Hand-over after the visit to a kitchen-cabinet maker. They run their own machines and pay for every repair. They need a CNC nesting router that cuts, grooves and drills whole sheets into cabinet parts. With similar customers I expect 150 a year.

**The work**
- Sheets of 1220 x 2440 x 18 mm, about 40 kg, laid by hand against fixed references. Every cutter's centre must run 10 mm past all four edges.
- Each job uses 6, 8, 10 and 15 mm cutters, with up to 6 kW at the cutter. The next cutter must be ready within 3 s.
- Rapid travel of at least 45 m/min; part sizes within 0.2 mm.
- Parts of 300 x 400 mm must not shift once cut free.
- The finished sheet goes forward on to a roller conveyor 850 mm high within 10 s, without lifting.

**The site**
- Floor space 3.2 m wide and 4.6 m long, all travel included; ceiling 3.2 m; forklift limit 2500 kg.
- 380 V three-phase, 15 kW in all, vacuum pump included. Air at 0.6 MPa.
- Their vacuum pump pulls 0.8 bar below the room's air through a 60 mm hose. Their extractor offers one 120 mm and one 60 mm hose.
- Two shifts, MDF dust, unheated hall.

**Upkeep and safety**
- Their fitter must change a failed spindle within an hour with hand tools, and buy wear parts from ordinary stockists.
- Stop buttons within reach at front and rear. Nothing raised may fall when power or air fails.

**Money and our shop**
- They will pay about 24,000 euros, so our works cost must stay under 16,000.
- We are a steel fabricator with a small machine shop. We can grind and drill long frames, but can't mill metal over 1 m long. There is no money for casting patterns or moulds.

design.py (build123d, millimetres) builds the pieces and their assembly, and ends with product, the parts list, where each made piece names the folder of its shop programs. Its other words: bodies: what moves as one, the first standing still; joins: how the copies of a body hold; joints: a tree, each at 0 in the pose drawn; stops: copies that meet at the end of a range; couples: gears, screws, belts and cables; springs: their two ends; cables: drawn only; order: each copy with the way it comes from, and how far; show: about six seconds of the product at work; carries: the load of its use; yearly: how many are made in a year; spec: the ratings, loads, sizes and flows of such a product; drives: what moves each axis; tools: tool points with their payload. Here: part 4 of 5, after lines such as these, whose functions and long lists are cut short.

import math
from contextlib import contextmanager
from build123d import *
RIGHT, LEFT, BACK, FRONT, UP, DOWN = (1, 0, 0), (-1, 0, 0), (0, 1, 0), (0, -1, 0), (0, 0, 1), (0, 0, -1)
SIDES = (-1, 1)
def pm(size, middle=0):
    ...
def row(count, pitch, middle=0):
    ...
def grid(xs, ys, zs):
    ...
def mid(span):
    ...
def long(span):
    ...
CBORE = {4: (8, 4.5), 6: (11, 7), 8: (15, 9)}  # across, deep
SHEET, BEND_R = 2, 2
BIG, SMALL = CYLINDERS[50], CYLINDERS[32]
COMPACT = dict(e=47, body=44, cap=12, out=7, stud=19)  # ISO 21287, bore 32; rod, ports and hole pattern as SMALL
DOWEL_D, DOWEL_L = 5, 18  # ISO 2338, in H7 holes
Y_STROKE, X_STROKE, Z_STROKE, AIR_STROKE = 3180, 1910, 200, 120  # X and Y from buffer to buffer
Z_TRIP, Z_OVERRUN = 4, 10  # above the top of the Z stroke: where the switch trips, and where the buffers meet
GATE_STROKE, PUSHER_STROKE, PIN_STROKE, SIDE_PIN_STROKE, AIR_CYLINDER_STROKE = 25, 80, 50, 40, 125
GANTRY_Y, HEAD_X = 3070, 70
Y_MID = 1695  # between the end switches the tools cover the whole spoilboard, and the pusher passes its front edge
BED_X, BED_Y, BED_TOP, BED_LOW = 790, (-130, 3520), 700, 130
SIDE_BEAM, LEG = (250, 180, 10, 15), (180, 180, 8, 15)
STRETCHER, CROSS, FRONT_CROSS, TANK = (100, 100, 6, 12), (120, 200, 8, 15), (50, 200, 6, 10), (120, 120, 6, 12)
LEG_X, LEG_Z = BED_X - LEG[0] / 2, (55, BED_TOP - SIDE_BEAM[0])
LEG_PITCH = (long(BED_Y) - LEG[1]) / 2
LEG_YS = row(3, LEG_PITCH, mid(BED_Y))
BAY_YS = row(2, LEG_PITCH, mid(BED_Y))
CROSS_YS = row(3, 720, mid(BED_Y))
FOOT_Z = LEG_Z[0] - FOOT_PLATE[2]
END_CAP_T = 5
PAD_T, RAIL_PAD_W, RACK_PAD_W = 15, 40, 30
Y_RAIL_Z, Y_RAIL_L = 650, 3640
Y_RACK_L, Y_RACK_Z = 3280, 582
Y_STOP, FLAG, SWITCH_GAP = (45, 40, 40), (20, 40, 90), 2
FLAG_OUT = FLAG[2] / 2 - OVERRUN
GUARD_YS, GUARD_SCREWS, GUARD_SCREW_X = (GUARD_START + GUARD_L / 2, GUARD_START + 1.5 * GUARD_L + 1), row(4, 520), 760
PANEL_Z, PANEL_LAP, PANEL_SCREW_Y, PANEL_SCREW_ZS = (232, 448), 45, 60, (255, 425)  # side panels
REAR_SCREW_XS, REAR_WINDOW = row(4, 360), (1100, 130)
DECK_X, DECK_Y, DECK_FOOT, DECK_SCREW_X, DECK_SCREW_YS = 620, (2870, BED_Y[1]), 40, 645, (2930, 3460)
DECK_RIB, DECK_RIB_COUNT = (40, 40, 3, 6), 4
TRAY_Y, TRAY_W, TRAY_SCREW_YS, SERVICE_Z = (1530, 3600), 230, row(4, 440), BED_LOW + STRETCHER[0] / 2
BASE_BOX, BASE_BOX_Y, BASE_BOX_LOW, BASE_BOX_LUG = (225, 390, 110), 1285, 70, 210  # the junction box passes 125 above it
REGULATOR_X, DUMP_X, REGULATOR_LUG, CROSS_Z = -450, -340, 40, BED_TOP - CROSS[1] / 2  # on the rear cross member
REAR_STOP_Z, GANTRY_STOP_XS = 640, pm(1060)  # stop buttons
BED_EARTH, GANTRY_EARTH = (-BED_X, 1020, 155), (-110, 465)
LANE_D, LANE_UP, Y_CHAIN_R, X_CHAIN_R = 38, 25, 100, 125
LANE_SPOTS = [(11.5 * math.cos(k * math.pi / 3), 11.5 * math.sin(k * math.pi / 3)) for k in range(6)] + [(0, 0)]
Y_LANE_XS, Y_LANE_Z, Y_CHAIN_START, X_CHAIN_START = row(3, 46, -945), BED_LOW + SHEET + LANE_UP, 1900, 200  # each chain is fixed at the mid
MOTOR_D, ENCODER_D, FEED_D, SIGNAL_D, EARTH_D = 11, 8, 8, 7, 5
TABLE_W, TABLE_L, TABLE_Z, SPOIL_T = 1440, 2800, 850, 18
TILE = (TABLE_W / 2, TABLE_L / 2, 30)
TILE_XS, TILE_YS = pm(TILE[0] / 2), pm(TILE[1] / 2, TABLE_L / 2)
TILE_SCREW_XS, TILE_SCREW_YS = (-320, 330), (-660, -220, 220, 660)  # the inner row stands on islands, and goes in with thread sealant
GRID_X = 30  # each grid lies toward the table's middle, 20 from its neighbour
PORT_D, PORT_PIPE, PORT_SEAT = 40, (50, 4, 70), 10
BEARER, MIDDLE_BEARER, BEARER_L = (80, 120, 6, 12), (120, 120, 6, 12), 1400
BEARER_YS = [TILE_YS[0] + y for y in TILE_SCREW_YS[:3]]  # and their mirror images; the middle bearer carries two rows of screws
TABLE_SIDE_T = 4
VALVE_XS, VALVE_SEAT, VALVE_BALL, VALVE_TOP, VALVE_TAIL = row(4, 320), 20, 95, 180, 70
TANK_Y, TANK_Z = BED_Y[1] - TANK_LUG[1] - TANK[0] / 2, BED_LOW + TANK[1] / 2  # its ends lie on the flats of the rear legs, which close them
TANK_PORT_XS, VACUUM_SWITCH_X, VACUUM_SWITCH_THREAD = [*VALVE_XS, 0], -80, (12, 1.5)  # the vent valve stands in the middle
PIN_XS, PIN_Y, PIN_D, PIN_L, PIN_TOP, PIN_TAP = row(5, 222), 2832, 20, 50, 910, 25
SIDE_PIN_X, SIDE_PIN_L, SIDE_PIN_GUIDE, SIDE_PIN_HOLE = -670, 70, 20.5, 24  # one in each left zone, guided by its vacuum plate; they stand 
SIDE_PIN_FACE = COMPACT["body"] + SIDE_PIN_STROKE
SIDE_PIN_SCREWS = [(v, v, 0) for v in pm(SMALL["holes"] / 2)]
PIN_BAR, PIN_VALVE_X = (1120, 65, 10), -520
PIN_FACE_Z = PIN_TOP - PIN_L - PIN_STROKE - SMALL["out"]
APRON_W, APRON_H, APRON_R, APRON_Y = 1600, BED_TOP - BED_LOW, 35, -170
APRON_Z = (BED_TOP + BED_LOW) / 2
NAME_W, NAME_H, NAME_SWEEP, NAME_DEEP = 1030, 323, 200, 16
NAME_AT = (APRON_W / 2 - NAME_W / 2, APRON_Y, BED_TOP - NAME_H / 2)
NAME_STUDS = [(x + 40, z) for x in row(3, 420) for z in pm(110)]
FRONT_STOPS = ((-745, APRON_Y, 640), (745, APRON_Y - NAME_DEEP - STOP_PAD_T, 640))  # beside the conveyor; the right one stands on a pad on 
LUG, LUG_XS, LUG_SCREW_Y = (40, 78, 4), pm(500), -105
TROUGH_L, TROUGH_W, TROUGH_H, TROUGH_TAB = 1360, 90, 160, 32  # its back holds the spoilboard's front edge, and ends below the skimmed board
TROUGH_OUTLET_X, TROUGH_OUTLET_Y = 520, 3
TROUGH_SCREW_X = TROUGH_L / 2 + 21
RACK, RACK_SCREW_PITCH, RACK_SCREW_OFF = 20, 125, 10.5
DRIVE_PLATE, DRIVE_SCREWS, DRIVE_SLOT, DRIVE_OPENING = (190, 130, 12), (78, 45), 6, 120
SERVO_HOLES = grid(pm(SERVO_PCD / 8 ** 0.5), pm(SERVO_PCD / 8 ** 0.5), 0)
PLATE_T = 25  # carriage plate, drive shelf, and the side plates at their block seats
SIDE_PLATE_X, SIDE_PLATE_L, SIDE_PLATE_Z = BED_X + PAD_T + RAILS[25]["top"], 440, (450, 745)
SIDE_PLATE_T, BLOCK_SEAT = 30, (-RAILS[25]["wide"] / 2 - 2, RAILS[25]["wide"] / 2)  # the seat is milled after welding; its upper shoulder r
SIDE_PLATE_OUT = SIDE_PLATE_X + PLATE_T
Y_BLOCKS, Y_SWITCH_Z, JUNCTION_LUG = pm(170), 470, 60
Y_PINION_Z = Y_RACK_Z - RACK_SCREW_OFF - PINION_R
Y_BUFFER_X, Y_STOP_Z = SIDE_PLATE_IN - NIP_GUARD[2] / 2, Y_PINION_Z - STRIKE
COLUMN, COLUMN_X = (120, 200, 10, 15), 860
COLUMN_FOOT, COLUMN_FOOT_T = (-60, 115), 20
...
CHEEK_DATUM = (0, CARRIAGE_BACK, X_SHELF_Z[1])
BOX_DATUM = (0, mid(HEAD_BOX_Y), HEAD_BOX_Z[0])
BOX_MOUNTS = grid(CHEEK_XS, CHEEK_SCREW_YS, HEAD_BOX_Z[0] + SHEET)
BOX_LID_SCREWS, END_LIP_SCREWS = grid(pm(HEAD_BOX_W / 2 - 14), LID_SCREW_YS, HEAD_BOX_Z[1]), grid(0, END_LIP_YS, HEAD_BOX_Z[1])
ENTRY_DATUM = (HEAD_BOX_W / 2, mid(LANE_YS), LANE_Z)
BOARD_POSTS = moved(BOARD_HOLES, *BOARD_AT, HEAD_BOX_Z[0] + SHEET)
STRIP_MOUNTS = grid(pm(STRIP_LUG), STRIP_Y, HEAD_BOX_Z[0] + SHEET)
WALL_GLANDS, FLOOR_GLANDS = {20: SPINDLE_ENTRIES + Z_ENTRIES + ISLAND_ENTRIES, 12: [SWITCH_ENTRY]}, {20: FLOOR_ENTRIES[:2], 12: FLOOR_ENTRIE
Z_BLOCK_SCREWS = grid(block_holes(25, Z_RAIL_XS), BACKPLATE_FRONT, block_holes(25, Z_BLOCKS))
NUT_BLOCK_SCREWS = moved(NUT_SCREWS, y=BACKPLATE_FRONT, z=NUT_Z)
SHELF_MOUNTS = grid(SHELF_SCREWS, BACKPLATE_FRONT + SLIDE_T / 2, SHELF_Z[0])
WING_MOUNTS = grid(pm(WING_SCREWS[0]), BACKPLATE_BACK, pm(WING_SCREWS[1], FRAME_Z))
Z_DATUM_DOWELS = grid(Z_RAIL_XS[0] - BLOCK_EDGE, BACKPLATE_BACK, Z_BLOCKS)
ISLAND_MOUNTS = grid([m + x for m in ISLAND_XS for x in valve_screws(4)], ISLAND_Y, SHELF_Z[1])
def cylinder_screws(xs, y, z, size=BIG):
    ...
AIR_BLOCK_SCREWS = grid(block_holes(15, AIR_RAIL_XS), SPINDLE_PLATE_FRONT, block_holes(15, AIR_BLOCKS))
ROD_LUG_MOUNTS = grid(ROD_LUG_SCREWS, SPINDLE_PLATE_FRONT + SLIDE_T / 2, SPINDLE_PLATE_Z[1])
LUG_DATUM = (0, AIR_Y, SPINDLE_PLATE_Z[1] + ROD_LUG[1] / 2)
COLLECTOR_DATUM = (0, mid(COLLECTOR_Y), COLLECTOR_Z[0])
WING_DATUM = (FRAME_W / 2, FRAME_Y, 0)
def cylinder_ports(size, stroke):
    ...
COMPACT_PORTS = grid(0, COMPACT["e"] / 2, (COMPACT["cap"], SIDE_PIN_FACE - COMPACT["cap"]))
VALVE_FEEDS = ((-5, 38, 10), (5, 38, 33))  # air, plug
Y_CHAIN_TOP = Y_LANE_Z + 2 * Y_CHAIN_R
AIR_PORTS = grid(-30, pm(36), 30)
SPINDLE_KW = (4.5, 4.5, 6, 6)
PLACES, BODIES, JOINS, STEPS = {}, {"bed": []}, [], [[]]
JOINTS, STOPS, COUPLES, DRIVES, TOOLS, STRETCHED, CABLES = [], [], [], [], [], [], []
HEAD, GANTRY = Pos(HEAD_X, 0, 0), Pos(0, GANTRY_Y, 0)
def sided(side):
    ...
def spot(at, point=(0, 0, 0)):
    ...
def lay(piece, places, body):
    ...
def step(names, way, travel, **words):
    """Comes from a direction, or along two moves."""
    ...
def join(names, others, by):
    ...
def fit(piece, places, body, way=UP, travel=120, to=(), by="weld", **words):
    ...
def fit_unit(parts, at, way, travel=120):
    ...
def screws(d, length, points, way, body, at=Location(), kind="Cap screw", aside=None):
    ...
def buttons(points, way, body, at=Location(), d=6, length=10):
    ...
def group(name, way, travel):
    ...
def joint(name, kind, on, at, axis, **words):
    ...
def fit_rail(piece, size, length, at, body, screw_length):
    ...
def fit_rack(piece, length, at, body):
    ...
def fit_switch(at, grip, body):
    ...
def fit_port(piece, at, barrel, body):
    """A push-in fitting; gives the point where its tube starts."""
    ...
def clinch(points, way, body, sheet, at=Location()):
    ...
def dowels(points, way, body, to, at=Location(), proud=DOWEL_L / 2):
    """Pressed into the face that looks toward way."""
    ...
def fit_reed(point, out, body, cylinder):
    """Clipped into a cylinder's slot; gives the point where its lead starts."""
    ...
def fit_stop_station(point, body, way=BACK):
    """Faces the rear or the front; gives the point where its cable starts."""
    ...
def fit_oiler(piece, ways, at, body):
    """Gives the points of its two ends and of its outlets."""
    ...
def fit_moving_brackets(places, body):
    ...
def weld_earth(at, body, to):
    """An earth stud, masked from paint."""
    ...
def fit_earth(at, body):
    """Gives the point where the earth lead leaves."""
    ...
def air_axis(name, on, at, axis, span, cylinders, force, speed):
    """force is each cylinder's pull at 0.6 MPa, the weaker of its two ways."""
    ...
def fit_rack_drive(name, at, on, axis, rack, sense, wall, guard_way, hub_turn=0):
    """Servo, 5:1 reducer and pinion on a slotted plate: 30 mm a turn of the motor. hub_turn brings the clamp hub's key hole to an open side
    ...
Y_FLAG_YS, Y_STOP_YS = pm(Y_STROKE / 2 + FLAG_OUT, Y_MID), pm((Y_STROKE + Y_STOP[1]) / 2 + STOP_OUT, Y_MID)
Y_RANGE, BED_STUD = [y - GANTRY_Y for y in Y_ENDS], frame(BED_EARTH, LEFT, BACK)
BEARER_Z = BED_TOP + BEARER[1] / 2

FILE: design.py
with group("bed frame", UP, 200):
    beams, legs, y_pads = {}, {}, {}
    for side in SIDES:
        out = (side, 0, 0)
        with group(f"bed side {side}", out, 300):
            beams[side] = fit("Right side beam" if side > 0 else "Left side beam", Pos(side * LEG_X, mid(BED_Y) - END_CAP_T / 2, BED_TOP - SIDE_BEAM[0] / 2), "bed")
            fit("Side beam cap", frame((side * LEG_X, BED_Y[1] - END_CAP_T, BED_TOP - SIDE_BEAM[0] / 2), BACK, RIGHT), "bed", BACK, to=beams[side])
            legs[side] = fit("Leg", [Pos(side * LEG_X, y, mid(LEG_Z)) * sided(side) for y in LEG_YS], "bed", DOWN, to=beams[side])
            for leg, y in zip(legs[side], LEG_YS):
                fit("Foot plate", Pos(side * LEG_X, y, FOOT_Z) * sided(side), "bed", DOWN, to=[leg])
            for k, y in enumerate(BAY_YS):
                fit("Stretcher" if side > 0 else ("Box stretcher", "Tray stretcher")[k], Pos(side * (BED_X - STRETCHER[1] / 2), y, SERVICE_Z), "bed", out, 200, to=legs[side][k:k + 2])
            y_pads[side] = fit("Y rail pad", frame((side * (BED_X + PAD_T / 2), Y_MID, Y_RAIL_Z), out, (0, side, 0)), "bed", out, to=beams[side])
            fit("Y rack pad", frame((side * (BED_X + PAD_T / 2), Y_MID, Y_RACK_Z), out, BACK), "bed", out, to=beams[side])
            fit("Y stop", [Pos(side * BED_X, y, Y_STOP_Z) * Rot(90 - 90 * way * side, 0, 0) * sided(side) for y, way in zip(Y_STOP_YS, (1, -1))], "bed", out, to=beams[side])
            fit("Switch flag", [frame((side * BED_X, y, Y_SWITCH_Z), out, BACK) for y in Y_FLAG_YS], "bed", out, to=beams[side])
    both = beams[-1] + beams[1]
    weld_earth(BED_STUD, "bed", ["Box stretcher-1"])
    for k, piece in enumerate(("Front tie", "Tie")):
        fit(piece, Pos(0, (BED_Y[0] + STRETCHER[0] / 2, LEG_YS[1])[k], SERVICE_Z), "bed", UP, 600, to=[legs[-1][k], legs[1][k]])
    with group("vacuum tank", BACK, 250):
        tank = fit("Vacuum tank", Pos(0, TANK_Y, TANK_Z), "bed", to=[legs[-1][2], legs[1][2]])
        fit("Valve nipple", [Pos(x, TANK_Y, BED_LOW + TANK[1]) for x in TANK_PORT_XS], "bed", to=tank)
        fit("Hose stub", frame((0, TANK_Y + TANK[0] / 2, TANK_Z), BACK), "bed", BACK, to=tank)
        fit("Tank lug", [Pos(x, BED_Y[1], TANK_Z) for x in REAR_SCREW_XS], "bed", BACK, to=tank)
    fit("Front cross member", Pos(0, BED_Y[0] + FRONT_CROSS[0] / 2, CROSS_Z), "bed", UP, 250, to=both)
    fit("Cross member", [Pos(0, y, CROSS_Z) for y in CROSS_YS], "bed", UP, 250, to=both)
    fit("Rear cross member", Pos(0, BED_Y[1] - CROSS[0] / 2, CROSS_Z), "bed", UP, 250, to=both)
    bearers = fit("Bearer", [Pos(0, y, BEARER_Z) for y in BEARER_YS + [TABLE_L - y for y in BEARER_YS]], "bed", to=both)
    bearers += fit("Middle bearer", Pos(0, TABLE_L / 2, BEARER_Z), "bed", to=both)
    for side in SIDES:
        fit("Table side", frame((side * (BEARER_L + TABLE_SIDE_T) / 2, TABLE_L / 2, BEARER_Z), RIGHT, BACK), "bed", UP, 150, to=bearers)
    fit("Pin bar", Pos(0, PIN_Y, PIN_FACE_Z), "bed", to=[bearers[3]])
    feet = grid(pm(LEG_X), LEG_YS, 0)
    for k, point in enumerate(feet):
        with group(f"foot {k + 1}", DOWN, 80):
            fit("Levelling foot", Pos(point), "bed")
            fit("Foot nut", Pos(point) * Pos(0, 0, FOOT_Z - 10), "bed", UP, 80)

# ---------------------------------------------------------------- Y guides and the bed's fittings
y_racks, y_buffers = {}, {}

for side in SIDES:
    out = (side, 0, 0)
    dowels(rail_dowels(Y_RAIL_L), UP, "bed", y_pads[side], PLACES["Y rail pad"][side > 0], DOWEL_L - PAD_T)
    fit_rail("Y rail", 25, Y_RAIL_L, frame((side * (BED_X + PAD_T), Y_MID, Y_RAIL_Z), out, BACK), "bed", 25)
    y_racks[side] = fit_rack("Y rack", Y_RACK_L, frame((side * (BED_X + PAD_T), Y_MID, Y_RACK_Z - RACK_SCREW_OFF), out, (0, -side, 0)), "bed")
    y_buffers[side] = [fit("End buffer", frame((side * Y_BUFFER_X, y + way * Y_STOP[1] / 2, Y_STOP_Z), (0, way, 0)), "bed", (0, way, 0), 40)[0] for y, way in zip(Y_STOP_YS, (1, -1))]
    for y in GUARD_YS:
        at = Pos(side * GUARD_SCREW_X, y, BED_TOP) * sided(side)
        fit("Rail guard", at, "bed")
        buttons(grid(0, GUARD_SCREWS, SHEET), UP, "bed", at)
    for y in BAY_YS:
        at = Pos(side * BED_X, y, mid(PANEL_Z)) * sided(side)
        fit("Side panel", at, "bed", out)
        buttons(grid(SHEET, pm(LEG_PITCH / 2 - PANEL_SCREW_Y), [z - mid(PANEL_Z) for z in PANEL_SCREW_ZS]), RIGHT, "bed", at)
bed_earth = fit_earth(BED_STUD, "bed")
with group("Y chain tray", LEFT, 120):
    fit("Y chain tray", Pos(-BED_X, BAY_YS[1], BED_LOW), "bed")
    fit("Fixed chain bracket", [frame((x, Y_CHAIN_START, Y_LANE_Z), BACK, LEFT) for x in Y_LANE_XS], "bed")
    buttons(Y_CHAIN_SCREWS, DOWN, "bed", d=4, length=8)
buttons(grid(-BED_X - SHEET, [BAY_YS[1] + y for y in TRAY_SCREW_YS], SERVICE_Z), LEFT, "bed")
fit("Connector box", Pos(-BED_X, BASE_BOX_Y, SERVICE_Z), "bed", LEFT, 250)
screws(6, 12, grid(-BED_X - 3, pm(BASE_BOX_LUG, BASE_BOX_Y), SERVICE_Z), LEFT, "bed")
VENT, VACUUM_SWITCH = (Pos(x, TANK_Y, BED_LOW + TANK[1]) for x in (0, VACUUM_SWITCH_X))
fit("Vacuum switch", VACUUM_SWITCH, "bed", UP, 20)
fit("Vent valve", VENT, "bed", (0, 0, 35), (0, 250, 0))
for k, x in enumerate(VALVE_XS):
    name, at = f"zone valve {k + 1}", Pos(x, TANK_Y, BED_LOW + TANK[1])
    body = lay("Zone valve body", at, "bed") + lay("Zone valve ball", at * Pos(0, 0, VALVE_BALL), name)
    step(body, (0, 0, 35), (0, 250, 0))
    joint(name, "hinge", "bed", spot(at, (0, 0, VALVE_BALL)), BACK, range=[0, 90], holds_by=body)  # open at 0; its own seats hold it and stop it

pin_ports, pin_reeds, side_ports, side_reeds = [], [], [], []
for k, x in enumerate(PIN_XS):
    name, at = f"stop pin {k + 1}", Pos(x, PIN_Y, PIN_FACE_Z)
    body = lay("Pin cylinder", at, "bed") + lay("Pin rod", at, name)  # it stands retracted, clear of the lowered pusher
    step(body, DOWN, 200)
    screws(6, 20, cylinder_screws([0], 0, PIN_BAR[2], SMALL), UP, "bed", at)
    fit("Stop pin", at * Pos(0, 0, SMALL["out"]), name, UP, 60)
    pin_ports.append([fit_port("Small tee" if k < 4 else "Small elbow", at * frame(p, BACK), LEFT, "bed") for p in cylinder_ports(SMALL, PIN_STROKE)])
    pin_reeds.append(fit_reed(spot(at, (SMALL["e"] / 2 - 1.5, 0, -SMALL["cap"] - PIN_STROKE - 19)), RIGHT, "bed", body))
    air_axis(name, "bed", spot(at), UP, (0, PIN_STROKE), [body], 415, 200)
    STOPS += [{"joint": name, "at": end, "between": body[::-1]} for end in (0, PIN_STROKE)]
for k, y in enumerate(TILE_YS):
    name, foot = f"side pin {k + 1}", Pos(SIDE_PIN_X, y, BED_TOP)
    at = foot * Rot(0, 0, -90)
    with group(name, UP, 200):
        body = fit_unit([("Side pin cylinder", "bed"), ("Side pin rod", name)], at, UP)
        side_ports.append([fit_port("Small tee" if k else "Small elbow", at * frame(p, BACK), BACK, "bed") for p in COMPACT_PORTS])
        side_reeds.append(fit_reed(spot(at, (COMPACT["e"] / 2, 0, COMPACT["body"] / 2)), FRONT, "bed", body))
    screws(5, 90, moved(SIDE_PIN_SCREWS, z=SIDE_PIN_FACE), UP, "bed", foot)
    fit("Side pin", foot * Pos(0, 0, SIDE_PIN_FACE + COMPACT["out"]), name, UP, 60)
    air_axis(name, "bed", spot(at), UP, (0, SIDE_PIN_STROKE), [body], 415, 200)
    STOPS += [{"joint": name, "at": end, "between": body[::-1]} for end in (0, SIDE_PIN_STROKE)]
PIN_VALVE = frame((PIN_VALVE_X, PIN_Y, PIN_FACE_Z), DOWN, LEFT)
fit("Pin valve", PIN_VALVE, "bed", DOWN)
screws(6, 30, grid(valve_screws(2), 0, 20), UP, "bed", PIN_VALVE)

APRON = Pos(0, APRON_Y, APRON_Z)
LUG_ZS = (BED_LOW + STRETCHER[1] + LUG[2] / 2, BED_TOP - FRONT_CROSS[1] - LUG[2] / 2)
with group("apron", FRONT, 150):
    apron = fit("Apron", APRON, "bed")
    for turn in (0, 180):
        fit("Apron rim", APRON * Rot(0, turn, 0), "bed", BACK, to=apron)
    fit("Apron lug", [Pos(p) for p in grid(LUG_XS, APRON_Y + SHEET, LUG_ZS)], "bed", BACK, to=apron)
    clinch(moved(station_screws(*FRONT_STOPS[0]), y=SHEET), BACK, "bed", apron)
    with group("name panel", FRONT, 60):
        panel = fit("Name panel", Pos(NAME_AT), "bed")
        fit("Stop pad", Pos(FRONT_STOPS[1]), "bed", FRONT, to=panel)
        fit("Name panel rim", Pos(NAME_AT), "bed", BACK, to=panel)
        fit("Weld stud", seats([(x, SHEET - NAME_DEEP, z) for x, z in NAME_STUDS], BACK, Pos(NAME_AT)), "bed", BACK, to=panel)
        fit("Panel spacer", seats([(x, SHEET - NAME_DEEP, z) for x, z in NAME_STUDS], BACK, Pos(NAME_AT)), "bed", BACK, 40)
    fit("Panel nut", seats([(x, SHEET, z) for x, z in NAME_STUDS], BACK, Pos(NAME_AT)), "bed", BACK, 100)
screws(6, 12, grid(LUG_XS, LUG_SCREW_Y, LUG_ZS[0] + LUG[2] / 2), UP, "bed", aside=(0, 200, 10))
screws(6, 12, grid(LUG_XS, LUG_SCREW_Y, LUG_ZS[1] - LUG[2] / 2), DOWN, "bed")
front_stops = [fit_stop_station(point, "bed", FRONT) for point in FRONT_STOPS]

TROUGH = Pos(0, -TROUGH_W / 2, BED_TOP)
with group("dust trough", UP, 250):
    trough = fit("Dust trough", TROUGH, "bed")
    fit("Hose stub", TROUGH * frame((TROUGH_OUTLET_X, TROUGH_OUTLET_Y, 0), DOWN), "bed", DOWN, to=trough)
    fit("Trough back", TROUGH, "bed", BACK, to=trough)
    for side in SIDES:
        fit("Trough end", TROUGH * sided(side) * Pos(TROUGH_L / 2, 0, 0), "bed", (side, 0, 0), to=trough)
screws(6, 12, grid(pm(TROUGH_SCREW_X), pm(20), SHEET), UP, "bed", TROUGH)

tiles, tile_ports = [], []
for k, point in enumerate(grid(TILE_XS, TILE_YS, TABLE_Z)):
    at = Pos(point) * sided(1 if point[0] < 0 else -1)
    with group(f"vacuum zone {k + 1}", UP, 150):
        tile, pipe = fit("Vacuum plate", at, "bed"), at * frame((GRID_X, 0, PORT_SEAT - TILE[2]), DOWN)
        fit("Port pipe", pipe, "bed", DOWN, to=tile, by="glue")
        fit("Zone gasket", at * Pos(GRID_X, 0, 0), "bed", UP, 30, to=tile, by="press")
    screws(6, 30, grid(TILE_SCREW_XS, TILE_SCREW_YS, -CBORE[6][1]), UP, "bed", at)
    tiles += tile
    tile_ports.append(spot(pipe, (0, 0, PORT_PIPE[2])))
fit("Spoilboard", Pos(0, TABLE_L / 2, TABLE_Z + SPOIL_T / 2), "bed", to=tiles, by="rests")  # it grips on the gaskets and lies against the trough's back; the vacuum draws it down
with group("rear deck", UP, 200):
    deck = fit("Rear deck", Pos(0, mid(DECK_Y), BED_TOP), "bed")
    fit("Deck rib", [Pos(0, y, DECK_RIB_Z) for y in row(DECK_RIB_COUNT, (long(DECK_Y) - DECK_RIB[0]) / (DECK_RIB_COUNT - 1), mid(DECK_Y))], "bed", DOWN, 160, to=deck)
buttons(grid(pm(DECK_SCREW_X), DECK_SCREW_YS, BED_TOP + SHEET), UP, "bed")
fit("Rear panel", Pos(REAR_DATUM), "bed", BACK)
buttons(REAR_SCREWS, BACK, "bed")
buttons(REAR_TOP_SCREWS, BACK, "bed", d=4, length=8)
REGULATOR, DUMP = (Pos(x, REAR_FACE, CROSS_Z) * Rot(0, 0, -90) for x in (REGULATOR_X, DUMP_X))
fit("Air regulator", REGULATOR, "bed", BACK)
fit("Dump valve", DUMP, "bed", BACK)
screws(6, 12, air_unit_screws(REAR_FACE + 3), BACK, "bed")
rear_stop = fit_stop_station((0, REAR_FACE, REAR_STOP_Z), "bed")

# ---------------------------------------------------------------- gantry
joint("Y", "slide", "bed", (0, GANTRY_Y, Y_RAIL_Z), BACK, range=Y_RANGE)
y_plugs, y_switches, y_oilers, GANTRY_STUD = {}, {}, {}, GANTRY * frame((-SIDE_PLATE_OUT, *GANTRY_EARTH), LEFT, DOWN)
for side in SIDES:
    out, at, centre = (side, 0, 0), GANTRY * sided(side), GANTRY * Pos(side * COLUMN_X, 0, 0)
    fit("Rail block 25", [frame((side * (BED_X + PAD_T), GANTRY_Y + y, Y_RAIL_Z), out, BACK) for y in Y_BLOCKS], "Y", BACK, 700)
    with group(f"column {side}", out, 400):
        plate = fit("Side plate", at * Pos(SIDE_PLATE_DATUM), "Y")
        foot = fit("Column foot", centre * Pos(0, 0, SIDE_PLATE_Z[1] + COLUMN_FOOT_T / 2) * Rot(0, 90 - 90 * side, 0), "Y", to=plate)
        fit("Gusset", [at * Pos(SIDE_PLATE_OUT, y, SIDE_PLATE_Z[1]) for y in pm(GUSSET_Y)], "Y", out, to=plate + foot)
        column = fit("Column", centre * Pos(0, 0, mid(COLUMN_Z)), "Y", to=foot)
        fit("Column toe", centre * Pos(0, -(COLUMN[1] + TOE) / 2, COLUMN_Z[0]), "Y", FRONT, to=foot + column)
        cap = fit("Column cap", centre * Pos(0, 0, COLUMN_Z[1]), "Y", to=column)
        for face in SIDES:
            fit("Corbel", [centre * sided(face) * Pos(COLUMN[0] / 2, y, COLUMN_Z[1]) for y in pm(COLUMN[1] / 2 - COLUMN[3] - RIB_T / 2)], "Y", (face, 0, 0), to=column + cap)
        if side < 0:
            weld_earth(GANTRY_STUD, "Y", plate)
    screws(6, 25, moved(Y_BLOCK_SCREWS, x=-CBORE[6][1]), RIGHT, "Y", at)
    tip = BED_X + FLAG[1] + SWITCH_GAP
    y_switches[side] = fit_switch(at * frame((tip, 0, Y_SWITCH_Z), RIGHT), SIDE_PLATE_OUT - tip, "Y")
    if side < 0:
        gantry_earth = fit_earth(GANTRY_STUD, "Y")
        fit("Junction box", GANTRY * Pos(-SIDE_PLATE_OUT, 0, Y_SWITCH_Z), "Y", LEFT, 200)
        screws(6, 16, grid(-SIDE_PLATE_OUT - 3, pm(JUNCTION_LUG), Y_SWITCH_Z), LEFT, "Y", GANTRY)
        fit_moving_brackets([GANTRY * frame((x, JUNCTION[1][1], Y_CHAIN_TOP), BACK, LEFT) for x in Y_LANE_XS], "Y")
    drive = at * frame((SIDE_PLATE_OUT + DRIVE_PLATE[2], 0, Y_PINION_Z), LEFT, BACK)
    striker, y_plugs[side] = fit_rack_drive("Y right" if side > 0 else "Y left", drive, "Y", "Y", y_racks[side], -side, SIDE_PLATE_T, FRONT)
    STOPS += [{"joint": "Y", "at": end, "between": [striker, buffer]} for end, buffer in zip(Y_RANGE, y_buffers[side])]
    with group(f"drive cover {side}", out, 320):
        cover = fit("Drive cover", at * Pos(COVER_DATUM), "Y")
        for end in SIDES:
            fit("Drive cover end", at * Pos(COVER_DATUM) * Pos(0, end * (COVER_L - SHEET) / 2, 0), "Y", (0, end * side, 0), to=cover)
    buttons(grid(COVER_SCREW_X, COVER_SCREW_YS, COVER_Z[1]), UP, "Y", at)
    y_oilers[side] = fit_oiler("Oil distributor", 2, centre * Pos(side * OILER_AT[0], OILER_AT[1], COLUMN_Z[0]), "Y")

with group("beam", UP, 200):
    beam = fit("Beam", Pos(GANTRY_DATUM), "Y")
    for side, piece in zip(SIDES, ("Left beam end", "Right beam end")):
        fit(piece, Pos(GANTRY_DATUM) * sided(side) * Pos(BEAM_L / 2, 0, 0), "Y", (side, 0, 0), to=beam)
    beam_seats = fit("Beam seat", [Pos(x, GANTRY_Y, BEAM_LOW - CAP[2]) for x in pm(COLUMN_X)], "Y", DOWN, to=beam)
    x_pads = fit("X rail pad", [frame((0, BEAM_FRONT - PAD_T / 2, z), FRONT, RIGHT) for z in X_RAIL_ZS], "Y", FRONT, to=beam)
    fit("X rack pad", Pos(0, X_RACK_Y, BEAM_TOP + PAD_T / 2), "Y", to=beam)
    fit("Switch flag", [Pos(x, X_SWITCH_Y, BEAM_TOP) for x in pm(X_STROKE / 2 + FLAG_OUT)], "Y", to=beam)
for x, seat in zip(pm(COLUMN_X), beam_seats):
    bolts = grid(pm(CAP_BOLTS[0], x), pm(CAP_BOLTS[1], GANTRY_Y), COLUMN_Z[1])
    fit("Dowel", [Pos(p) for p in grid(pm(CAP_BOLTS[0], x), GANTRY_Y, COLUMN_Z[1] + CAP[2] - 12)], "Y", DOWN, 40, to=[seat], by="press")
    for side, pair in zip(SIDES, (bolts[:2], bolts[2:])):
        fit("Washer M12", seats(pair, DOWN), "Y", (side * 40, 0, -10), (0, -400, 0))
        screws(12, 30, moved(pair, z=-2.5), DOWN, "Y", kind="Hexagon bolt", aside=(side * 400, -400, 0))  # aslant past the corbels
for z, name, place in zip(X_RAIL_ZS, x_pads, PLACES["X rail pad"]):
    at = frame((0, BEAM_FRONT - PAD_T, z), FRONT, RIGHT)
    dowels(rail_dowels(X_RAIL_L), UP, "Y", [name], place, DOWEL_L - PAD_T)
    fit_rail("X rail", 25, X_RAIL_L, at, "Y", 25)
    fit("Rail block 25", [at * Pos(HEAD_X + x, 0, 0) for x in X_BLOCKS], "X", RIGHT, 1300)
x_rack = fit_rack("X rack", X_RACK_L, Pos(0, X_RACK_Y + RACK_SCREW_OFF, BEAM_TOP + PAD_T), "Y")
x_buffers = []
for side in SIDES:
    at = Pos(side * X_STOP_X, X_STOP_Y, BEAM_TOP) * sided(side)
    fit("X stop", at, "Y")
    screws(10, 50, grid(0, X_STOP_SCREWS, X_STOP[2]), UP, "Y", at)
    x_buffers += fit("End buffer", at * frame((-X_STOP[0] / 2, 0, X_BUFFER_UP), LEFT), "Y", (-side, 0, 0), 40)
with group("X chain tray", BACK, 120):
    fit("X chain tray", Pos(X_TRAY_DATUM), "Y")
    fit("Fixed chain bracket", [frame((X_CHAIN_START, y, X_LANE_Z), RIGHT, BACK) for y in LANE_YS], "Y")
    buttons(X_CHAIN_SCREWS, DOWN, "Y", d=4, length=8)
buttons(grid(X_TRAY_SCREW_XS, BEAM_REAR + SHEET, X_TRAY_SCREW_Z), BACK, "Y")
fit("Oil pump", Pos(PUMP_X, BEAM_REAR, BEAM_VALVE_Z), "Y", BACK)
screws(6, 12, grid(pm(PUMP_LUG, PUMP_X), BEAM_REAR + 3, BEAM_VALVE_Z), BACK, "Y")
PUSHER_VALVE = frame((0, BEAM_REAR, BEAM_VALVE_Z), BACK, LEFT)
fit("Pusher valves", PUSHER_VALVE, "Y", BACK)
screws(6, 30, grid(valve_screws(2), 0, 20), UP, "Y", PUSHER_VALVE)
gantry_stops = [fit_stop_station((x, BEAM_REAR, BEAM_VALVE_Z), "Y") for x in GANTRY_STOP_XS]

pusher_ports, pusher_units, PUSHER_PLACES = {}, [], [Pos(x, BEAM_REAR, PUSHER_BODY_Z) for x in PUSHER_XS]
with group("pusher", BACK, 540):
    bar = fit("Pusher bar", Pos(0, PUSHER_Y, PUSHER_Z), "pusher")
    for side in SIDES:
        fit("Pusher end", Pos(side * (PUSHER_L - WEB_T) / 2, PUSHER_Y, PUSHER_Z), "pusher", (side, 0, 0), to=bar)
    fit("Pusher web", Pos(0, WEB_Y, PUSHER_Z + PUSHER[1] / 2), "pusher", to=bar)
    fit("Pusher arm", PUSHER_PLACES, "pusher", BACK, to=bar)
    fit("Pusher lip", Pos(0, PUSHER_FRONT + PUSHER_FACE_T, PUSHER_Z), "pusher", FRONT)
    fit("Pusher face", Pos(0, PUSHER_FRONT, PUSHER_Z), "pusher", FRONT)
    screws(6, 65, grid(WIPER_SCREW_XS, PUSHER_Y + PUSHER[0] / 2, PUSHER_Z), BACK, "pusher")
    for side, at in zip(SIDES, PUSHER_PLACES):
        pusher_units.append(fit_unit([("Pusher cylinder", "Y"), ("Pusher rods", "pusher")], at, UP))
        screws(8, 25, moved(ARM_SCREWS, z=-PUSHER_ARM[1]), DOWN, "pusher", at)
        pusher_ports[side] = [fit_port("Small elbow", at * frame((0, PUSHER_BODY[1], z), BACK), (-side, 0, 0), "Y") for z in PUSHER_PORTS]
    pusher_reeds = [fit_reed(spot(PUSHER_PLACES[1], p), BACK, "Y", pusher_units[1]) for p in PUSHER_REEDS]
screws(8, 55, moved(PUSHER_SCREWS, y=PUSHER_BODY[1]), BACK, "Y")
air_axis("pusher", "Y", (0, PUSHER_Y, PUSHER_Z), UP, (-PUSHER_STROKE, 0), pusher_units, 415, 200)  # at the front end switch its lip is 7 past the dust trough
STOPS += [{"joint": "pusher", "at": end, "between": pusher_units[0][::-1]} for end in (-PUSHER_STROKE, 0)]

with group("mast", RIGHT, 200):
    mast_flange = fit("Mast flange", Pos(BEAM_L / 2, GANTRY_Y, BEAM_Z), "Y")
    tubes = []
    for y in MAST_YS:
        web = fit("Mast web", Pos(BEAM_L / 2 + MAST_FLANGE[2], y, MAST_WEB_Z), "Y", RIGHT, to=mast_flange)
        tubes += fit("Mast tube", Pos(MAST_X, y, MAST_Z[0]), "Y", RIGHT, to=web)
    for point, out, along in [((MAST_X, GANTRY_Y, z), RIGHT, UP) for z in RING_ZS] + [((x, GANTRY_Y, MAST_Z[1]), UP, RIGHT) for x in RING_XS]:
        rung = fit("Mast rung", Pos(point), "Y", out, to=tubes)
        fit("Hose ring", frame(Vector(point) + Vector(out) * HOSE_OFF, along) * Pos(0, 0, -RING[2] / 2), "Y", out, to=rung)
screws(10, 20, moved(MAST_SCREWS, BEAM_L / 2 + MAST_FLANGE[2], GANTRY_Y, BEAM_Z), RIGHT, "Y")
STEPS[-1].append({"put": lay("Mast hose", Pos(MAST_X, GANTRY_Y, MAST_Z[0]), "Y"), "in_place": "threaded"})

# ---------------------------------------------------------------- carriage
joint("X", "slide", "Y", (HEAD_X, CARRIAGE_BACK, BEAM_Z), RIGHT, range=list(pm(X_STROKE / 2, -HEAD_X)))
joint("Z", "slide", "X", (HEAD_X, BACKPLATE_BACK, mid(Z_BLOCKS)), UP, range=[-Z_STROKE, Z_OVERRUN])
joint("Z screw", "hinge", "X", (HEAD_X, SCREW_Y, SCREW_TOP), UP)
SCREW = HEAD * Pos(0, SCREW_Y, 0)
Z_MOTOR = SCREW * frame((0, 0, Z_MOTOR_Z), DOWN, BACK)
with group("carriage", FRONT, 500):
    carriage = fit("Carriage plate", HEAD * Pos(HEAD_DATUM), "X")
    dowels(CARRIAGE_DOWELS, FRONT, "X", carriage, HEAD)
    dowels(X_DATUM_DOWELS, BACK, "X", carriage, HEAD, DATUM_PROUD)
    dowels(Z_MOTOR_DOWELS, UP, "X", carriage, HEAD)
    with group("drive bracket", BACK, 100):
        fit("Drive shelf", HEAD * Pos(0, X_PINION_Y, X_SHELF_Z[0]), "X")
        fit("Carriage cheek", [HEAD * Pos(x, 0, 0) * Pos(CHEEK_DATUM) for x in CHEEK_XS], "X")
        screws(8, 35, grid(CHEEK_XS, CHEEK_SCREW_YS, X_SHELF_Z[0] + CBORE[8][1]), DOWN, "X", HEAD)
    screws(8, 35, moved(SHELF_AND_CHEEK_SCREWS, y=CBORE[8][1]), FRONT, "X", HEAD)
    with group("ball screw", FRONT, 120):
        ball_screw = lay("Ball screw", SCREW * Pos(0, 0, SCREW_TOP), "Z screw") + lay("Ball nut", SCREW * Pos(0, 0, NUT_Z), "Z")
        step(ball_screw, UP, 100)
        nut_block = fit("Nut block", SCREW * Pos(0, 0, NUT_Z), "Z", DOWN, 350)
        screws(6, 25, moved(NUT_HOLES, z=NUT_Z + NUT_FLANGE[2]), UP, "Z", SCREW)
        with group("fixed bearing", UP, 120):
            fit("Bearing block", SCREW * Pos(0, 0, FIXED_Z[0]), "X")
            for k in (0, 1):
                at = SCREW * Pos(0, 0, SCREW_TOP + k * FIXED_BEARING[1])
                fit_unit([("Fixed bearing inner ring", "Z screw"), ("Fixed bearing outer ring", "X")], at, UP, 50)
            fit("Bearing cap", SCREW * Pos(0, 0, FIXED_Z[1]), "X", UP, 30)
            screws(6, 20, moved(BEARING_CAP_SCREWS, z=FIXED_Z[1] + BEARING_CAP[1]), UP, "X", SCREW)
            top_buffers = fit("Top buffer", seats(grid(Z_BUFFER_XS, 0, FIXED_Z[0]), DOWN, SCREW), "X", DOWN, 40)
        fit("Bearing spacer", SCREW * Pos(0, 0, FIXED_Z[1]), "Z screw", UP, 70)
        fit("Lock nut", SCREW * Pos(0, 0, FIXED_Z[1] + SPACER[1]), "Z screw", UP, 60)
        coupling = fit("Coupling", SCREW * Pos(0, 0, COUPLING_Z), "Z screw", UP, 50, to=ball_screw[:1], by="clamp")
        at = SCREW * Pos(0, 0, SCREW_TOP - SCREW_L - TAIL_BEARING[1])
        tail = fit_unit([("Tail bearing inner ring", "Z screw"), ("Tail bearing outer ring", "X")], at, DOWN, 40)
        join(tail[:1], ball_screw[:1], "press")
        fit("Circlip", at * Pos(0, 0, -1.25), "Z screw", DOWN, 20, to=ball_screw[:1], by="snap")
        fit("Tail block", SCREW * Pos(0, 0, TAIL_Z[0]), "X", DOWN, 60)
        low_buffers = fit("Buffer", seats(grid(Z_BUFFER_XS, 0, TAIL_Z[1]), UP, SCREW), "X", UP, 40)
    screws(8, 30, moved(Z_BLOCK_MOUNTS, y=-CBORE[8][1]), BACK, "X", HEAD)
    for x in Z_RAIL_XS:
        fit("Rail riser", HEAD * frame((x, CARRIAGE_FRONT, Z_RAIL_MID), FRONT, UP if x > 0 else DOWN), "X", FRONT)
        fit_rail("Z rail", 25, Z_RAIL_L, HEAD * frame((x, CARRIAGE_FRONT - RISER, Z_RAIL_MID), FRONT, UP), "X", 55)
    tip = SCREW_Y + BLOCK_Y[1] - 4 + SWITCH_GAP
    z_switch = fit_switch(HEAD * frame((Z_SWITCH[0], tip, Z_SWITCH[1]), BACK), CARRIAGE_BACK - tip, "X")
    tip = BEAM_TOP + FLAG[1] + SWITCH_GAP
    x_switch = fit_switch(HEAD * Pos(0, X_SWITCH_Y, tip), X_SHELF_Z[1] - tip, "X")
screws(6, 25, moved(X_BLOCK_SCREWS, y=CBORE[6][1]), FRONT, "X", HEAD)
STOPS += [{"joint": "Z", "at": end, "between": [nut_block[0], buffers[0]]} for end, buffers in ((-Z_STROKE, low_buffers), (Z_OVERRUN, top_buffers))]
for x in Z_RAIL_XS:
    fit("Rail block 25", [HEAD * frame((x, CARRIAGE_FRONT - RISER, z), FRONT, UP) for z in Z_BLOCKS], "Z", UP, 500)
striker, x_plugs = fit_rack_drive("X", HEAD * frame((0, X_PINION_Y, X_SHELF_Z[1] + DRIVE_PLATE[2]), DOWN, LEFT), "X", "X", x_rack, 1, PLATE_T, LEFT, 180)
STOPS += [{"joint": "X", "at": end, "between": [striker, buffer]} for end, buffer in zip(pm(X_STROKE / 2, -HEAD_X), x_buffers)]
x_oilers = {side: fit_oiler("Head distributor", 3, HEAD * frame((side * (CHEEK_XS[1] + CHEEK_T / 2), *CHEEK_OILER), (side, 0, 0), (0, side, 0)), "X") for side in SIDES}

BOX, BOX_STUD, LID_STUD = HEAD * Pos(BOX_DATUM), HEAD * frame(BOX_EARTH, UP, FRONT), HEAD * frame(LID_EARTH, DOWN, FRONT)
with group("terminal box", UP, 150):
    box = fit("Terminal box", BOX, "X")
    clinch(moved(BOX_LID_SCREWS, z=-SHEET) + moved(STRIP_MOUNTS, z=-SHEET), DOWN, "X", box, HEAD)
    clinch(moved(moved(ENTRY_SCREWS, *ENTRY_DATUM), x=-SHEET), LEFT, "X", box, HEAD)
    fit("Stand-off", seats(moved(BOARD_POSTS, z=-SHEET), UP, HEAD), "X", DOWN, 15, to=box, by="press")
    for piece, way, point in zip(("Terminal box front", "Terminal box back"), (FRONT, BACK), END_LIP_SCREWS):
        wall = fit(piece, BOX, "X", way, to=box)
        with group(f"lip of the {piece.lower()}", UP, 30):
            clinch(moved([point], z=-SHEET), DOWN, "X", fit("Terminal box lip", HEAD * Pos(point), "X", to=box + wall), HEAD)
    weld_earth(BOX_STUD, "X", box)
    for entries, way in ((WALL_GLANDS, FRONT), (FLOOR_GLANDS, DOWN)):
        for size, points in entries.items():
            fit(f"Gland M{size}", seats(points, way, HEAD), "X", way, 15)
            for point, at in zip(points, seats(points, way, HEAD)):  # the nuts go in from above, between the lips
                nut = lay(f"Gland nut M{size}", at * frame((0, 0, -SHEET), DOWN), "X")
                step(nut, tuple(-40 * v for v in way), (-point[0] / 2, 0, 250))
    fit("Chain gland", HEAD * Pos(ENTRY_DATUM), "X", RIGHT, 30)
    screws(4, 25, moved(ENTRY_SCREWS, x=ENTRY_FRAME[0]), RIGHT, "X", HEAD * Pos(ENTRY_DATUM))
    fit_moving_brackets([HEAD * frame((HEAD_BOX_W / 2 + ENTRY_FRAME[0], y, LANE_Z), RIGHT, BACK) for y in LANE_YS], "X")
    box_earth = fit_earth(BOX_STUD, "X")
screws(6, 12, BOX_MOUNTS, UP, "X", HEAD)
STRIP_TOP = HEAD_BOX_Z[0] + SHEET + STRIP[2]
fit("Terminal strip", HEAD * Pos(0, STRIP_Y, HEAD_BOX_Z[0] + SHEET), "X", UP, 300)
buttons(moved(STRIP_MOUNTS, z=2), UP, "X", HEAD, 4, 8)
BOARD_PLACE = HEAD * Pos(*BOARD_AT, HEAD_BOX_Z[0] + SHEET + STANDOFF_H)
fit("Head board", BOARD_PLACE, "X", UP, 300)
screws(3, 6, moved(BOARD_HOLES, z=BOARD[2]), UP, "X", BOARD_PLACE)
fit("Lid gasket", BOX, "X", UP, 30, to=box, by="glue")

with group("terminal box lid", UP, 120):
    weld_earth(LID_STUD, "X", fit("Terminal box lid", BOX, "X"))
    lid_earth = fit_earth(LID_STUD, "X")
buttons([(x, y, LID_Z + SHEET) for x, y, _ in BOX_LID_SCREWS + END_LIP_SCREWS], UP, "X", HEAD, 4, 10)

# ---------------------------------------------------------------- head
with group("backplate", FRONT, 120):
    dowels(Z_DATUM_DOWELS, BACK, "Z", fit("Backplate", HEAD * Pos(HEAD_DATUM), "Z"), HEAD, DATUM_PROUD)
    z_oilers = {side: fit_oiler("Head distributor", 3, HEAD * frame((side * Z_OILER[0], BACKPLATE_BACK, Z_OILER[1]), BACK, LEFT), "Z") for side in SIDES}
screws(6, 20, moved(Z_BLOCK_SCREWS, y=CBORE[6][1]), FRONT, "Z", HEAD)
screws(8, 25, moved(NUT_BLOCK_SCREWS, y=CBORE[8][1]), FRONT, "Z", HEAD)
for k, x in enumerate(STATIONS):
    at, slide = HEAD * Pos(x, 0, 0), f"air slide {k + 1}"
    for dx in AIR_RAIL_XS:
        fit_rail("Air slide rail", 15, AIR_RAIL_L, at * frame((dx, BACKPLATE_FRONT, AIR_RAIL_MID), FRONT, UP), "Z", 20)
    stop = fit("Air stop", at * Pos(0, BACKPLATE_FRONT, AIR_STOP_Z), "Z", FRONT)
    screws(8, 30, moved(grid(0, CBORE[8][1] - AIR_STOP[1], AIR_STOP_SCREWS), y=BACKPLATE_FRONT, z=AIR_STOP_Z), FRONT, "Z", at)
    with group(slide, UP, 600):
        dowels([MOUNT_PIVOT], FRONT, slide, fit("Spindle plate", at * Pos(HEAD_DATUM), slide), at)
        fit("Rail block 15", [at * frame(p, FRONT, UP) for p in grid(AIR_RAIL_XS, BACKPLATE_FRONT, AIR_BLOCKS)], slide, BACK)
        screws(4, 20, moved(AIR_BLOCK_SCREWS, y=CBORE[4][1]), FRONT, slide, at)
        fit("Rod lug", at * Pos(LUG_DATUM) * Rot(0, 90 + 90 * FACING[k], 0), slide)
        screws(8, 30, moved(ROD_LUG_MOUNTS, z=ROD_LUG[1]), UP, slide, at)
        setter = screws(8, SET_SCREW_L, [(0, AIR_STOP_Y, SPINDLE_PLATE_Z[1] - SET_SCREW_OUT + SET_SCREW_L)], UP, slide, at, "Set screw")  # set from above, with the slide down
        fit("Stop nut", at * Pos(0, AIR_STOP_Y, SPINDLE_PLATE_Z[1] + ROD_LUG[1]), slide, UP, 30)
        fit("Gland M20", HEAD * Pos(WAY_XS[k], WAY_Y, SPINDLE_PLATE_Z[1] + ROD_LUG[1]), slide, UP, 15)
    STOPS.append({"joint": slide, "at": -AIR_STROKE, "between": setter + stop})

slide_ports, gate_ports, reeds, islands = [], [], [], []
with group("cylinder shelf", UP, 350):
    shelf = fit("Cylinder shelf", HEAD * Pos(0, AIR_Y, SHELF_Z[0]), "Z")
    fit("Cable bush", [HEAD * Pos(x, WAY_Y, SHELF_Z[1]) for x in WAY_XS], "Z", UP, 30, to=shelf, by="press")
    for k, x in enumerate(STATIONS):
        slide, at = f"air slide {k + 1}", HEAD * frame((x, AIR_Y, SHELF_Z[1]), DOWN, (0, FACING[k], 0))
        unit = fit_unit([("Slide cylinder", "Z"), ("Slide rod", slide)], at, UP)
        screws(8, 35, cylinder_screws([x], AIR_Y, SHELF_Z[0]), DOWN, "Z", HEAD)
        fit("Rod nut", HEAD * Pos(x, AIR_Y, SPINDLE_PLATE_Z[1] + ROD_LUG[1]), slide, DOWN, 40)
        slide_ports.append([fit_port("Large elbow", at * frame(p, BACK), way, "Z") for p, way in zip(cylinder_ports(BIG, AIR_CYLINDER_STROKE), (UP, DOWN))])
        reeds.append([fit_reed((HEAD_X + x, AIR_Y - BIG["e"] / 2 + 1.5, SHELF_Z[1] + 52 + z), FRONT, "Z", unit) for z in (0, AIR_STROKE)])
        air_axis(slide, "Z", spot(at), UP, (-AIR_STROKE, 0), [unit], 990, 200)
        STOPS.append({"joint": slide, "at": 0, "between": unit[::-1]})
    islands = [HEAD * Pos(x, ISLAND_Y, SHELF_Z[1]) for x in ISLAND_XS]
    fit("Valve island", islands, "Z")
    screws(6, 30, moved(ISLAND_MOUNTS, z=20), UP, "Z", HEAD)
screws(8, 35, moved(SHELF_MOUNTS, z=SLIDE_T), UP, "Z", HEAD)
for k, x in enumerate(STATIONS):
    fit("Rod nut", HEAD * Pos(x, AIR_Y, SPINDLE_PLATE_Z[1] - 8), f"air slide {k + 1}", (0, 0, -15), (0, -260, 0))
shoe_spigots = []
for k, x in enumerate(STATIONS):  # with its shoe off, a spindle is trammed or changed from the front, by the four screws of its mount
    at, slide, spindle, kind = HEAD * Pos(x, 0, 0), f"air slide {k + 1}", f"spindle {k + 1}", "Light" if SPINDLE_KW[k] < 5 else "Heavy"
    nose, shoe = at * Pos(0, SPINDLE_Y, NOSE_Z), at * Pos(0, SPINDLE_Y, SHOE_Z)
    with group(spindle, FRONT, 250):
        dowels(moved(SPINDLE_DOWELS, y=MOUNT_FRONT), FRONT, slide, fit("Spindle mount", at * Pos(HEAD_DATUM), slide), at)
        body, _, shaft = fit_unit([(f"{kind} spindle body", slide), (f"{kind} spindle fan cover", slide), (f"{kind} spindle shaft", spindle)], nose, FRONT)
        screws(8, 20, moved(SPINDLE_SCREWS, y=SPINDLE_PLATE_FRONT - CBORE[8][1]), BACK, slide, at)
    screws(8, 20, moved(MOUNT_SCREWS, y=CBORE[8][1]), FRONT, slide, at)
    collet = fit("Collet", nose, spindle, DOWN, 60)
    cutter = fit(f"Cutter {CUTTERS[k]}", nose, spindle, DOWN, 60, to=collet, by="clamp")
    with group(f"dust shoe {k + 1}", DOWN, 250):
        top = fit("Shoe top", shoe, slide)
        for side in SIDES:
            fit("Shoe skirt", shoe * Pos(0, mid(SHOE_Y), -SHOE_T) * sided(side), slide, DOWN, to=top)
        shoe_spigots += fit("Hose spigot", at * Pos(0, HOSE_Y, SHOE_Z - SHOE_T), slide, to=top)
        fit("Shoe clamp", shoe, slide, to=[body], by="clamp")
        buttons(moved(CLAMP_SCREWS, z=-SHOE_T), DOWN, slide, shoe, 6, 12)
        fit("Brush", at * Pos(0, SPINDLE_Y, BRUSH_Z[0]), slide, DOWN, to=[f"Shoe skirt-{2 * k + n}" for n in (1, 2)], by="clamp")
    screws(6, 45, [(*CLAMP_EAR, CLAMP_T / 2)], RIGHT, slide, shoe)
    joint(spindle, "hinge", slide, spot(nose), UP)
    torque = round(SPINDLE_KW[k] * 9550 / 18000, 1)
    DRIVES.append({"joint": spindle, "by": [body, shaft], "rated": torque, "peak": round(1.5 * torque, 1), "speed": 144000})
    TOOLS.append({"on": cutter[0], "at": list(spot(at, (0, SPINDLE_Y, TOOL_Z))), "payload_kg": 0.5})
fit("Z motor plate", SCREW * Pos(0, 0, CARRIAGE_Z[1]), "X")
screws(8, 35, moved(Z_MOTOR_MOUNTS, z=Z_MOTOR_PLATE[2]), UP, "X", HEAD)
z_motor = fit_unit([("Braked servo stator", "X"), ("Braked servo rotor", "Z screw")], Z_MOTOR, UP)
join(coupling, z_motor[1:], "clamp")
screws(8, 30, moved(SERVO_HOLES, z=-12), DOWN, "X", Z_MOTOR)
COUPLES.append({"follows": "Z screw", "drive": "Z", "ratio": -360 / SCREW_LEAD, "between": ball_screw, "unit": True})
DRIVES.append({"joint": "Z", "by": z_motor, "rated": 3050, "peak": 7900, "speed": 250, "brake": True})
fit("Valve cover", HEAD * Pos(0, SHELF_FRONT, VALVE_COVER_Z), "Z", FRONT, 150)
buttons(grid(VALVE_COVER_SCREWS, SHELF_FRONT - SHEET, mid(SHELF_Z)), FRONT, "Z", HEAD)

hoses = []
for k, x in enumerate(STATIONS):
    slide, low, top = f"air slide {k + 1}", (HEAD_X + x, HOSE_Y, HOSE_Z[0]), (HEAD_X + GATE_XS[k], HOSE_Y, HOSE_Z[1])
    with group(f"branch hose {k + 1}", (0, 0, HOSE_CUFF), (0, -250, 0)):
        hoses += lay(f"Branch hose {'ABCD'[k]}", Pos(low), "Z")
        cuff = lay("Hose cuff", Pos(low) * Pos(0, 0, -HOSE_CUFF), slide)
        step(hoses[-1:] + cuff, UP, 100)
        join(cuff, [shoe_spigots[k]], "clamp")
        fit("Hose clamp", Pos(low) * Pos(0, 0, 15 - HOSE_CUFF) * Rot(0, 0, 30), slide, DOWN, 50, to=cuff, by="clamp")
        fit("Hose clamp", Pos(top) * Pos(0, 0, -15 - BAND_W) * Rot(0, 0, 30), "Z", UP, 50, to=hoses[-1:], by="clamp")
    STRETCHED.append({"copy": hoses[k], "from": [slide, list(low)], "to": ["Z", list(top)]})

COLLECTOR = HEAD * Pos(COLLECTOR_DATUM)
with group("collector", UP, 500):
    collector = fit("Collector", COLLECTOR, "Z")
    clinch(moved(COLLECTOR_SCREWS, z=-SHEET), DOWN, "Z", collector, HEAD)
    for k, x in enumerate(GATE_XS):
        join(fit("Hose spigot", HEAD * Pos(x, HOSE_Y, GATE_SHUT_Z - SPIGOT[2]), "Z", DOWN, to=collector), [hoses[k]], "clamp")
    for side in SIDES:
        fit("Collector stay", COLLECTOR * Pos(side * (BACKPLATE_W + STAY_T) / 2, 0, 0), "Z", (side, 0, 0), to=collector)
for side in SIDES:
    screws(8, 20, [(side * (BACKPLATE_W / 2 + STAY_T), y, z) for y, z in STAY_SCREWS], (side, 0, 0), "Z", HEAD)
with group("dust gates", UP, 150):
    lid = fit("Collector lid", COLLECTOR, "Z")
    outlet = fit("Collector outlet", HEAD * Pos(0, OUTLET_Y, GATE_FACE_Z), "Z", to=lid)
    for k, x in enumerate(GATE_XS):
        gate, at = f"dust gate {k + 1}", HEAD * frame((x, HOSE_Y, GATE_FACE_Z), DOWN, (0, FACING[k], 0))
        unit = lay("Gate cylinder", at, "Z") + lay("Gate rod", at * Pos(0, 0, GATE_STROKE), gate)
        step(unit, UP, 150)
        screws(8, 20, cylinder_screws([x], HOSE_Y, COLLECTOR_Z[1]), DOWN, "Z", HEAD)
        for piece, z in (("Rod nut", GATE_DISC[1]), ("Gate disc", 0), ("Rod nut", -8)):
            fit(piece, HEAD * Pos(x, HOSE_Y, GATE_SHUT_Z + z), gate, DOWN, 50)
        gate_ports.append([fit_port("Large elbow", at * frame(p, BACK), BACK, "Z") for p in cylinder_ports(BIG, GATE_STROKE)])
        air_axis(gate, "Z", spot(at), UP, (0, GATE_STROKE), [unit], 990, 150)
        STOPS += [{"joint": gate, "at": end, "between": unit[::-1]} for end in (0, GATE_STROKE)]
buttons(moved(COLLECTOR_SCREWS, z=COLLECTOR_LID_T), UP, "Z", HEAD, 4, 10)
cuff = fit("Outlet cuff", HEAD * Pos(0, OUTLET_Y, GATE_FACE_Z), "Z", to=outlet, by="clamp")
fit("Outlet clamp", HEAD * Pos(0, OUTLET_Y, GATE_FACE_Z + 25), "Z", to=cuff, by="clamp")
for side in SIDES:
    with group(f"guard wing {side}", (side, 0, 0), 250):
        wing = fit("Guard wing", HEAD * Pos(0, 0, FRAME_Z) * Rot(0, 90 - 90 * side, 0) * Pos(WING_DATUM), "Z")
        clinch(grid(side * FRAME_SCREWS[0], FRAME_Y + SHEET, pm(FRAME_SCREWS[1], FRAME_Z)), BACK, "Z", wing, HEAD)
buttons(moved(WING_MOUNTS, y=SHEET), BACK, "Z", HEAD, 6, 12)
with group("head guard", FRONT, 120):
    guard = fit("Head guard", HEAD * Pos(0, FRAME_Y, FRAME_Z), "Z")
    clinch(moved(PANE_MOUNTS, y=FRAME_Y, z=FRAME_Z), BACK, "Z", guard, HEAD)
    fit("Guard pane", [HEAD * Pos(x, FRAME_Y - SHEET, FRAME_Z) for x in PANE_XS], "Z", FRONT)
    buttons(moved(PANE_MOUNTS, y=FRAME_Y - SHEET - PANE[2], z=FRAME_Z), FRONT, "Z", HEAD, 4, 10)
buttons(grid(pm(FRAME_SCREWS[0]), FRAME_Y - SHEET, pm(FRAME_SCREWS[1], FRAME_Z)), FRONT, "Z", HEAD, 4, 8)


# ================================================================ cables, air tubes, oil lines and hoses
# The control cabinet stands apart, at the front, and plugs into the connector box. Its rails:
#   380 V three-phase, 32 A breaker: two 7.5 kW inverters, switched to the four spindles by interlocked contactors (4 x 2.5 mm2 shielded, 14 A each)
#   380 V three-phase, 16 A motor breaker: the contactor of the vacuum pump, which stands apart too
#   220 V, 20 A breaker: four 1 kW servo drivers for Y left, Y right, X and Z (4 x 1.5 mm2, 7 A, 17 A peak, and a shielded encoder cable each)
#   24 V, 4 A fuse: oil pump (0.8 A), the tank's vent valve (0.4 A), switches; the head board has a 2 A fuse
#   24 V through the safety relay, 4 A fuse: the Z brake (0.9 A, two more cores in the Z motor's cable), the dump valve, and the common of the outputs to twelve air valves (0.13 A each)
#     The outputs switch this 24 V, and every coil returns on 0 V. The brake's feed also passes the Z driver's brake relay, which is closed only while the driver holds torque.
#   air, 0.6 MPa: filter-regulator, dump valve, connector box, chains, two valve islands, pusher valves, pin valve
# Inverters and drivers trip on overload. In the Y and X chains, power runs apart from encoders, signals and air; the encoder cables pass the terminal box unbroken.
# Every motor cable has an earth core and a clamped screen; bed, gantry, terminal box and lid each have an earth stud and lead of their own.
# Inputs: four inductive home and limit switches; seventeen reed switches (each slide up and down, each of seven pins down, pusher up and down), through the
# sensor inputs of their valve manifolds; the air's pressure switch; the vacuum switch, with one set point for held and one for released.
# A spindle goes down only with the vacuum held, the pusher up and all pins down. The pusher goes down only with the gantry behind the sheet, all pins down and the tank vented, and pushes at a quarter of rated torque.
# Six stop buttons (cabinet, both ends of the apron, both ends of the beam, rear) lie in two channels of a safety relay. At once it drops the air valves and the dump valve, which vents the machine, and
# has drivers and inverters brake; after its delay it drops their contactors and the Z brake. The check valves keep only what is raised from falling; the vacuum stays on.
CORD, SIGNAL, AIR, OIL, DUST = "black rubber", "dark grey plastic", "black plastic", "#cfc4a8 plastic", "#b09a72 plastic"
EARTH = "#8fb325 plastic"
CABLE_BEND, FLEX_BEND = 3.5, 7.5  # in diameters: where a cable lies still, and where it flexes


def corners_of(way, x):
    """A corner's fourth number is a radius of its own."""
    for item in way:
        if isinstance(item, str):
            body = item
        else:
            yield body, Vector(*item[:3]) + Vector(x, 0, 0), *item[3:]


def draw(d, finish, through):
    kept = [t for t, before in zip(through, [None] + through) if before is None or (t[1] - before[1]).length > 1]
    CABLES.append({"d": d, "finish": finish, "through": [[body, [round(v, 2) for v in p], [round(v, 4) for v in way]] for body, p, way in kept]})


def rounded(corners, radius):
    """Straight runs between rounded corners."""
    runs = [(b[1] - a[1]).normalized() for a, b in zip(corners, corners[1:])]
    through = [(*corners[0], runs[0])]
    for (body, p, *own), a, b in zip(corners[1:], runs, runs[1:]):
        half, r = math.radians(a.get_angle(b)) / 2, own[0] if own else radius
        through.append((body, p - a * r * math.tan(half), a))
        if half > 0.5:
            through.append((body, p + (b - a).normalized() * r * (1 / math.cos(half) - 1), (a + b).normalized()))
        through.append((body, p + b * r * math.tan(half), b))
    return through + [(*corners[-1], runs[-1])]


def cable(d, finish, *way, x=0, lead=()):
    """A body's name stands before the corners that it carries; lead is the cable's way through a conduit, before them."""
    corners = [point[:2] for point in lead[-1:]] + list(corners_of(way, x))
    draw(d, finish, [*lead[:-1], *rounded(corners, CABLE_BEND * d)])


def conduit(across, count, radius, *way):
    """A chain in the plane square to across; gives the ways of the cables in it, six in a ring and the seventh in the middle."""
    middle, across = rounded(list(corners_of(way, 0)), radius), Vector(across)
    draw(LANE_D, CORD, middle)
    return [[(body, p + across * u + w.cross(across) * v, w) for body, p, w in middle] for u, v in LANE_SPOTS[:count]]


def hose(d, finish, start, end, *way, x=0):
    """A free curve through its points."""
    points = list(corners_of(way, x))
    ways = [Vector(start)] + [((b[1] - a[1]).normalized() + (c[1] - b[1]).normalized()).normalized() for a, b, c in zip(points, points[1:], points[2:])] + [Vector(end)]
    draw(d, finish, [(*p, w) for p, w in zip(points, ways)])


def at_height(point, z):
    return (point[0], point[1], z)


def on_head(point):
    return (point[0] - HEAD_X, point[1], point[2])


# ---------------------------------------------------------------- on the bed
FLOOR_RUN, WINDOW_RUN, TANK_FRONT, BASE_FRONT, BASE_REAR = 95, 380, TANK_Y - 110, *pm(BASE_BOX[1] / 2, BASE_BOX_Y)
x, y, z = bed_earth
cable(EARTH_D, EARTH, "bed", bed_earth, (x, y + 10, z), (x - 8, BASE_FRONT - 10, z), (x - 8, BASE_FRONT, z))
cable(10, AIR, "bed", spot(REGULATOR, AIR_PORTS[1]), spot(DUMP, AIR_PORTS[0]))
to_base = [(d, finish, [spot(PIN_VALVE, feed), spot(PIN_VALVE, (feed[0], 88, feed[2]))]) for feed, (d, finish) in zip(VALVE_FEEDS, ((FEED_D, AIR), (SIGNAL_D, SIGNAL)))]
for d, finish, way in ((4, SIGNAL, [spot(REGULATOR, (-45, y, 48)) for y in (26, 55)]), (5, SIGNAL, [spot(DUMP, (-15, y, 88)) for y in (15, 56)]),
                       (10, AIR, [spot(DUMP, AIR_PORTS[1]), spot(DUMP, (-30, 76, 30))]), (SIGNAL_D, SIGNAL, [rear_stop, at_height(rear_stop, 480), (-240, rear_stop[1], 480)])):
    to_base.append((d, finish, [*way, at_height(way[-1], WINDOW_RUN), (way[-1][0], TANK_FRONT, WINDOW_RUN)]))  # in through the rear panel's window
to_base += [(4, SIGNAL, [spot(VACUUM_SWITCH, p) for p in ((0, 0, 70), (0, 0, 100), (0, TANK_FRONT - TANK_Y, 100))]), (5, SIGNAL, [spot(VENT, (0, y, 140)) for y in (-24, TANK_FRONT - TANK_Y)])]
for k, (d, finish, way) in enumerate(sorted(to_base, key=lambda c: c[2][-1][0])):
    y = BASE_REAR - 40 * (k + 1)
    cable(d, finish, "bed", *way, at_height(way[-1], FLOOR_RUN), (way[-1][0], y, FLOOR_RUN), (-BED_X - 3, y, FLOOR_RUN))
BEHIND_APRON, STOP_RUN = mid((APRON_Y + SHEET, BED_Y[0])), 270
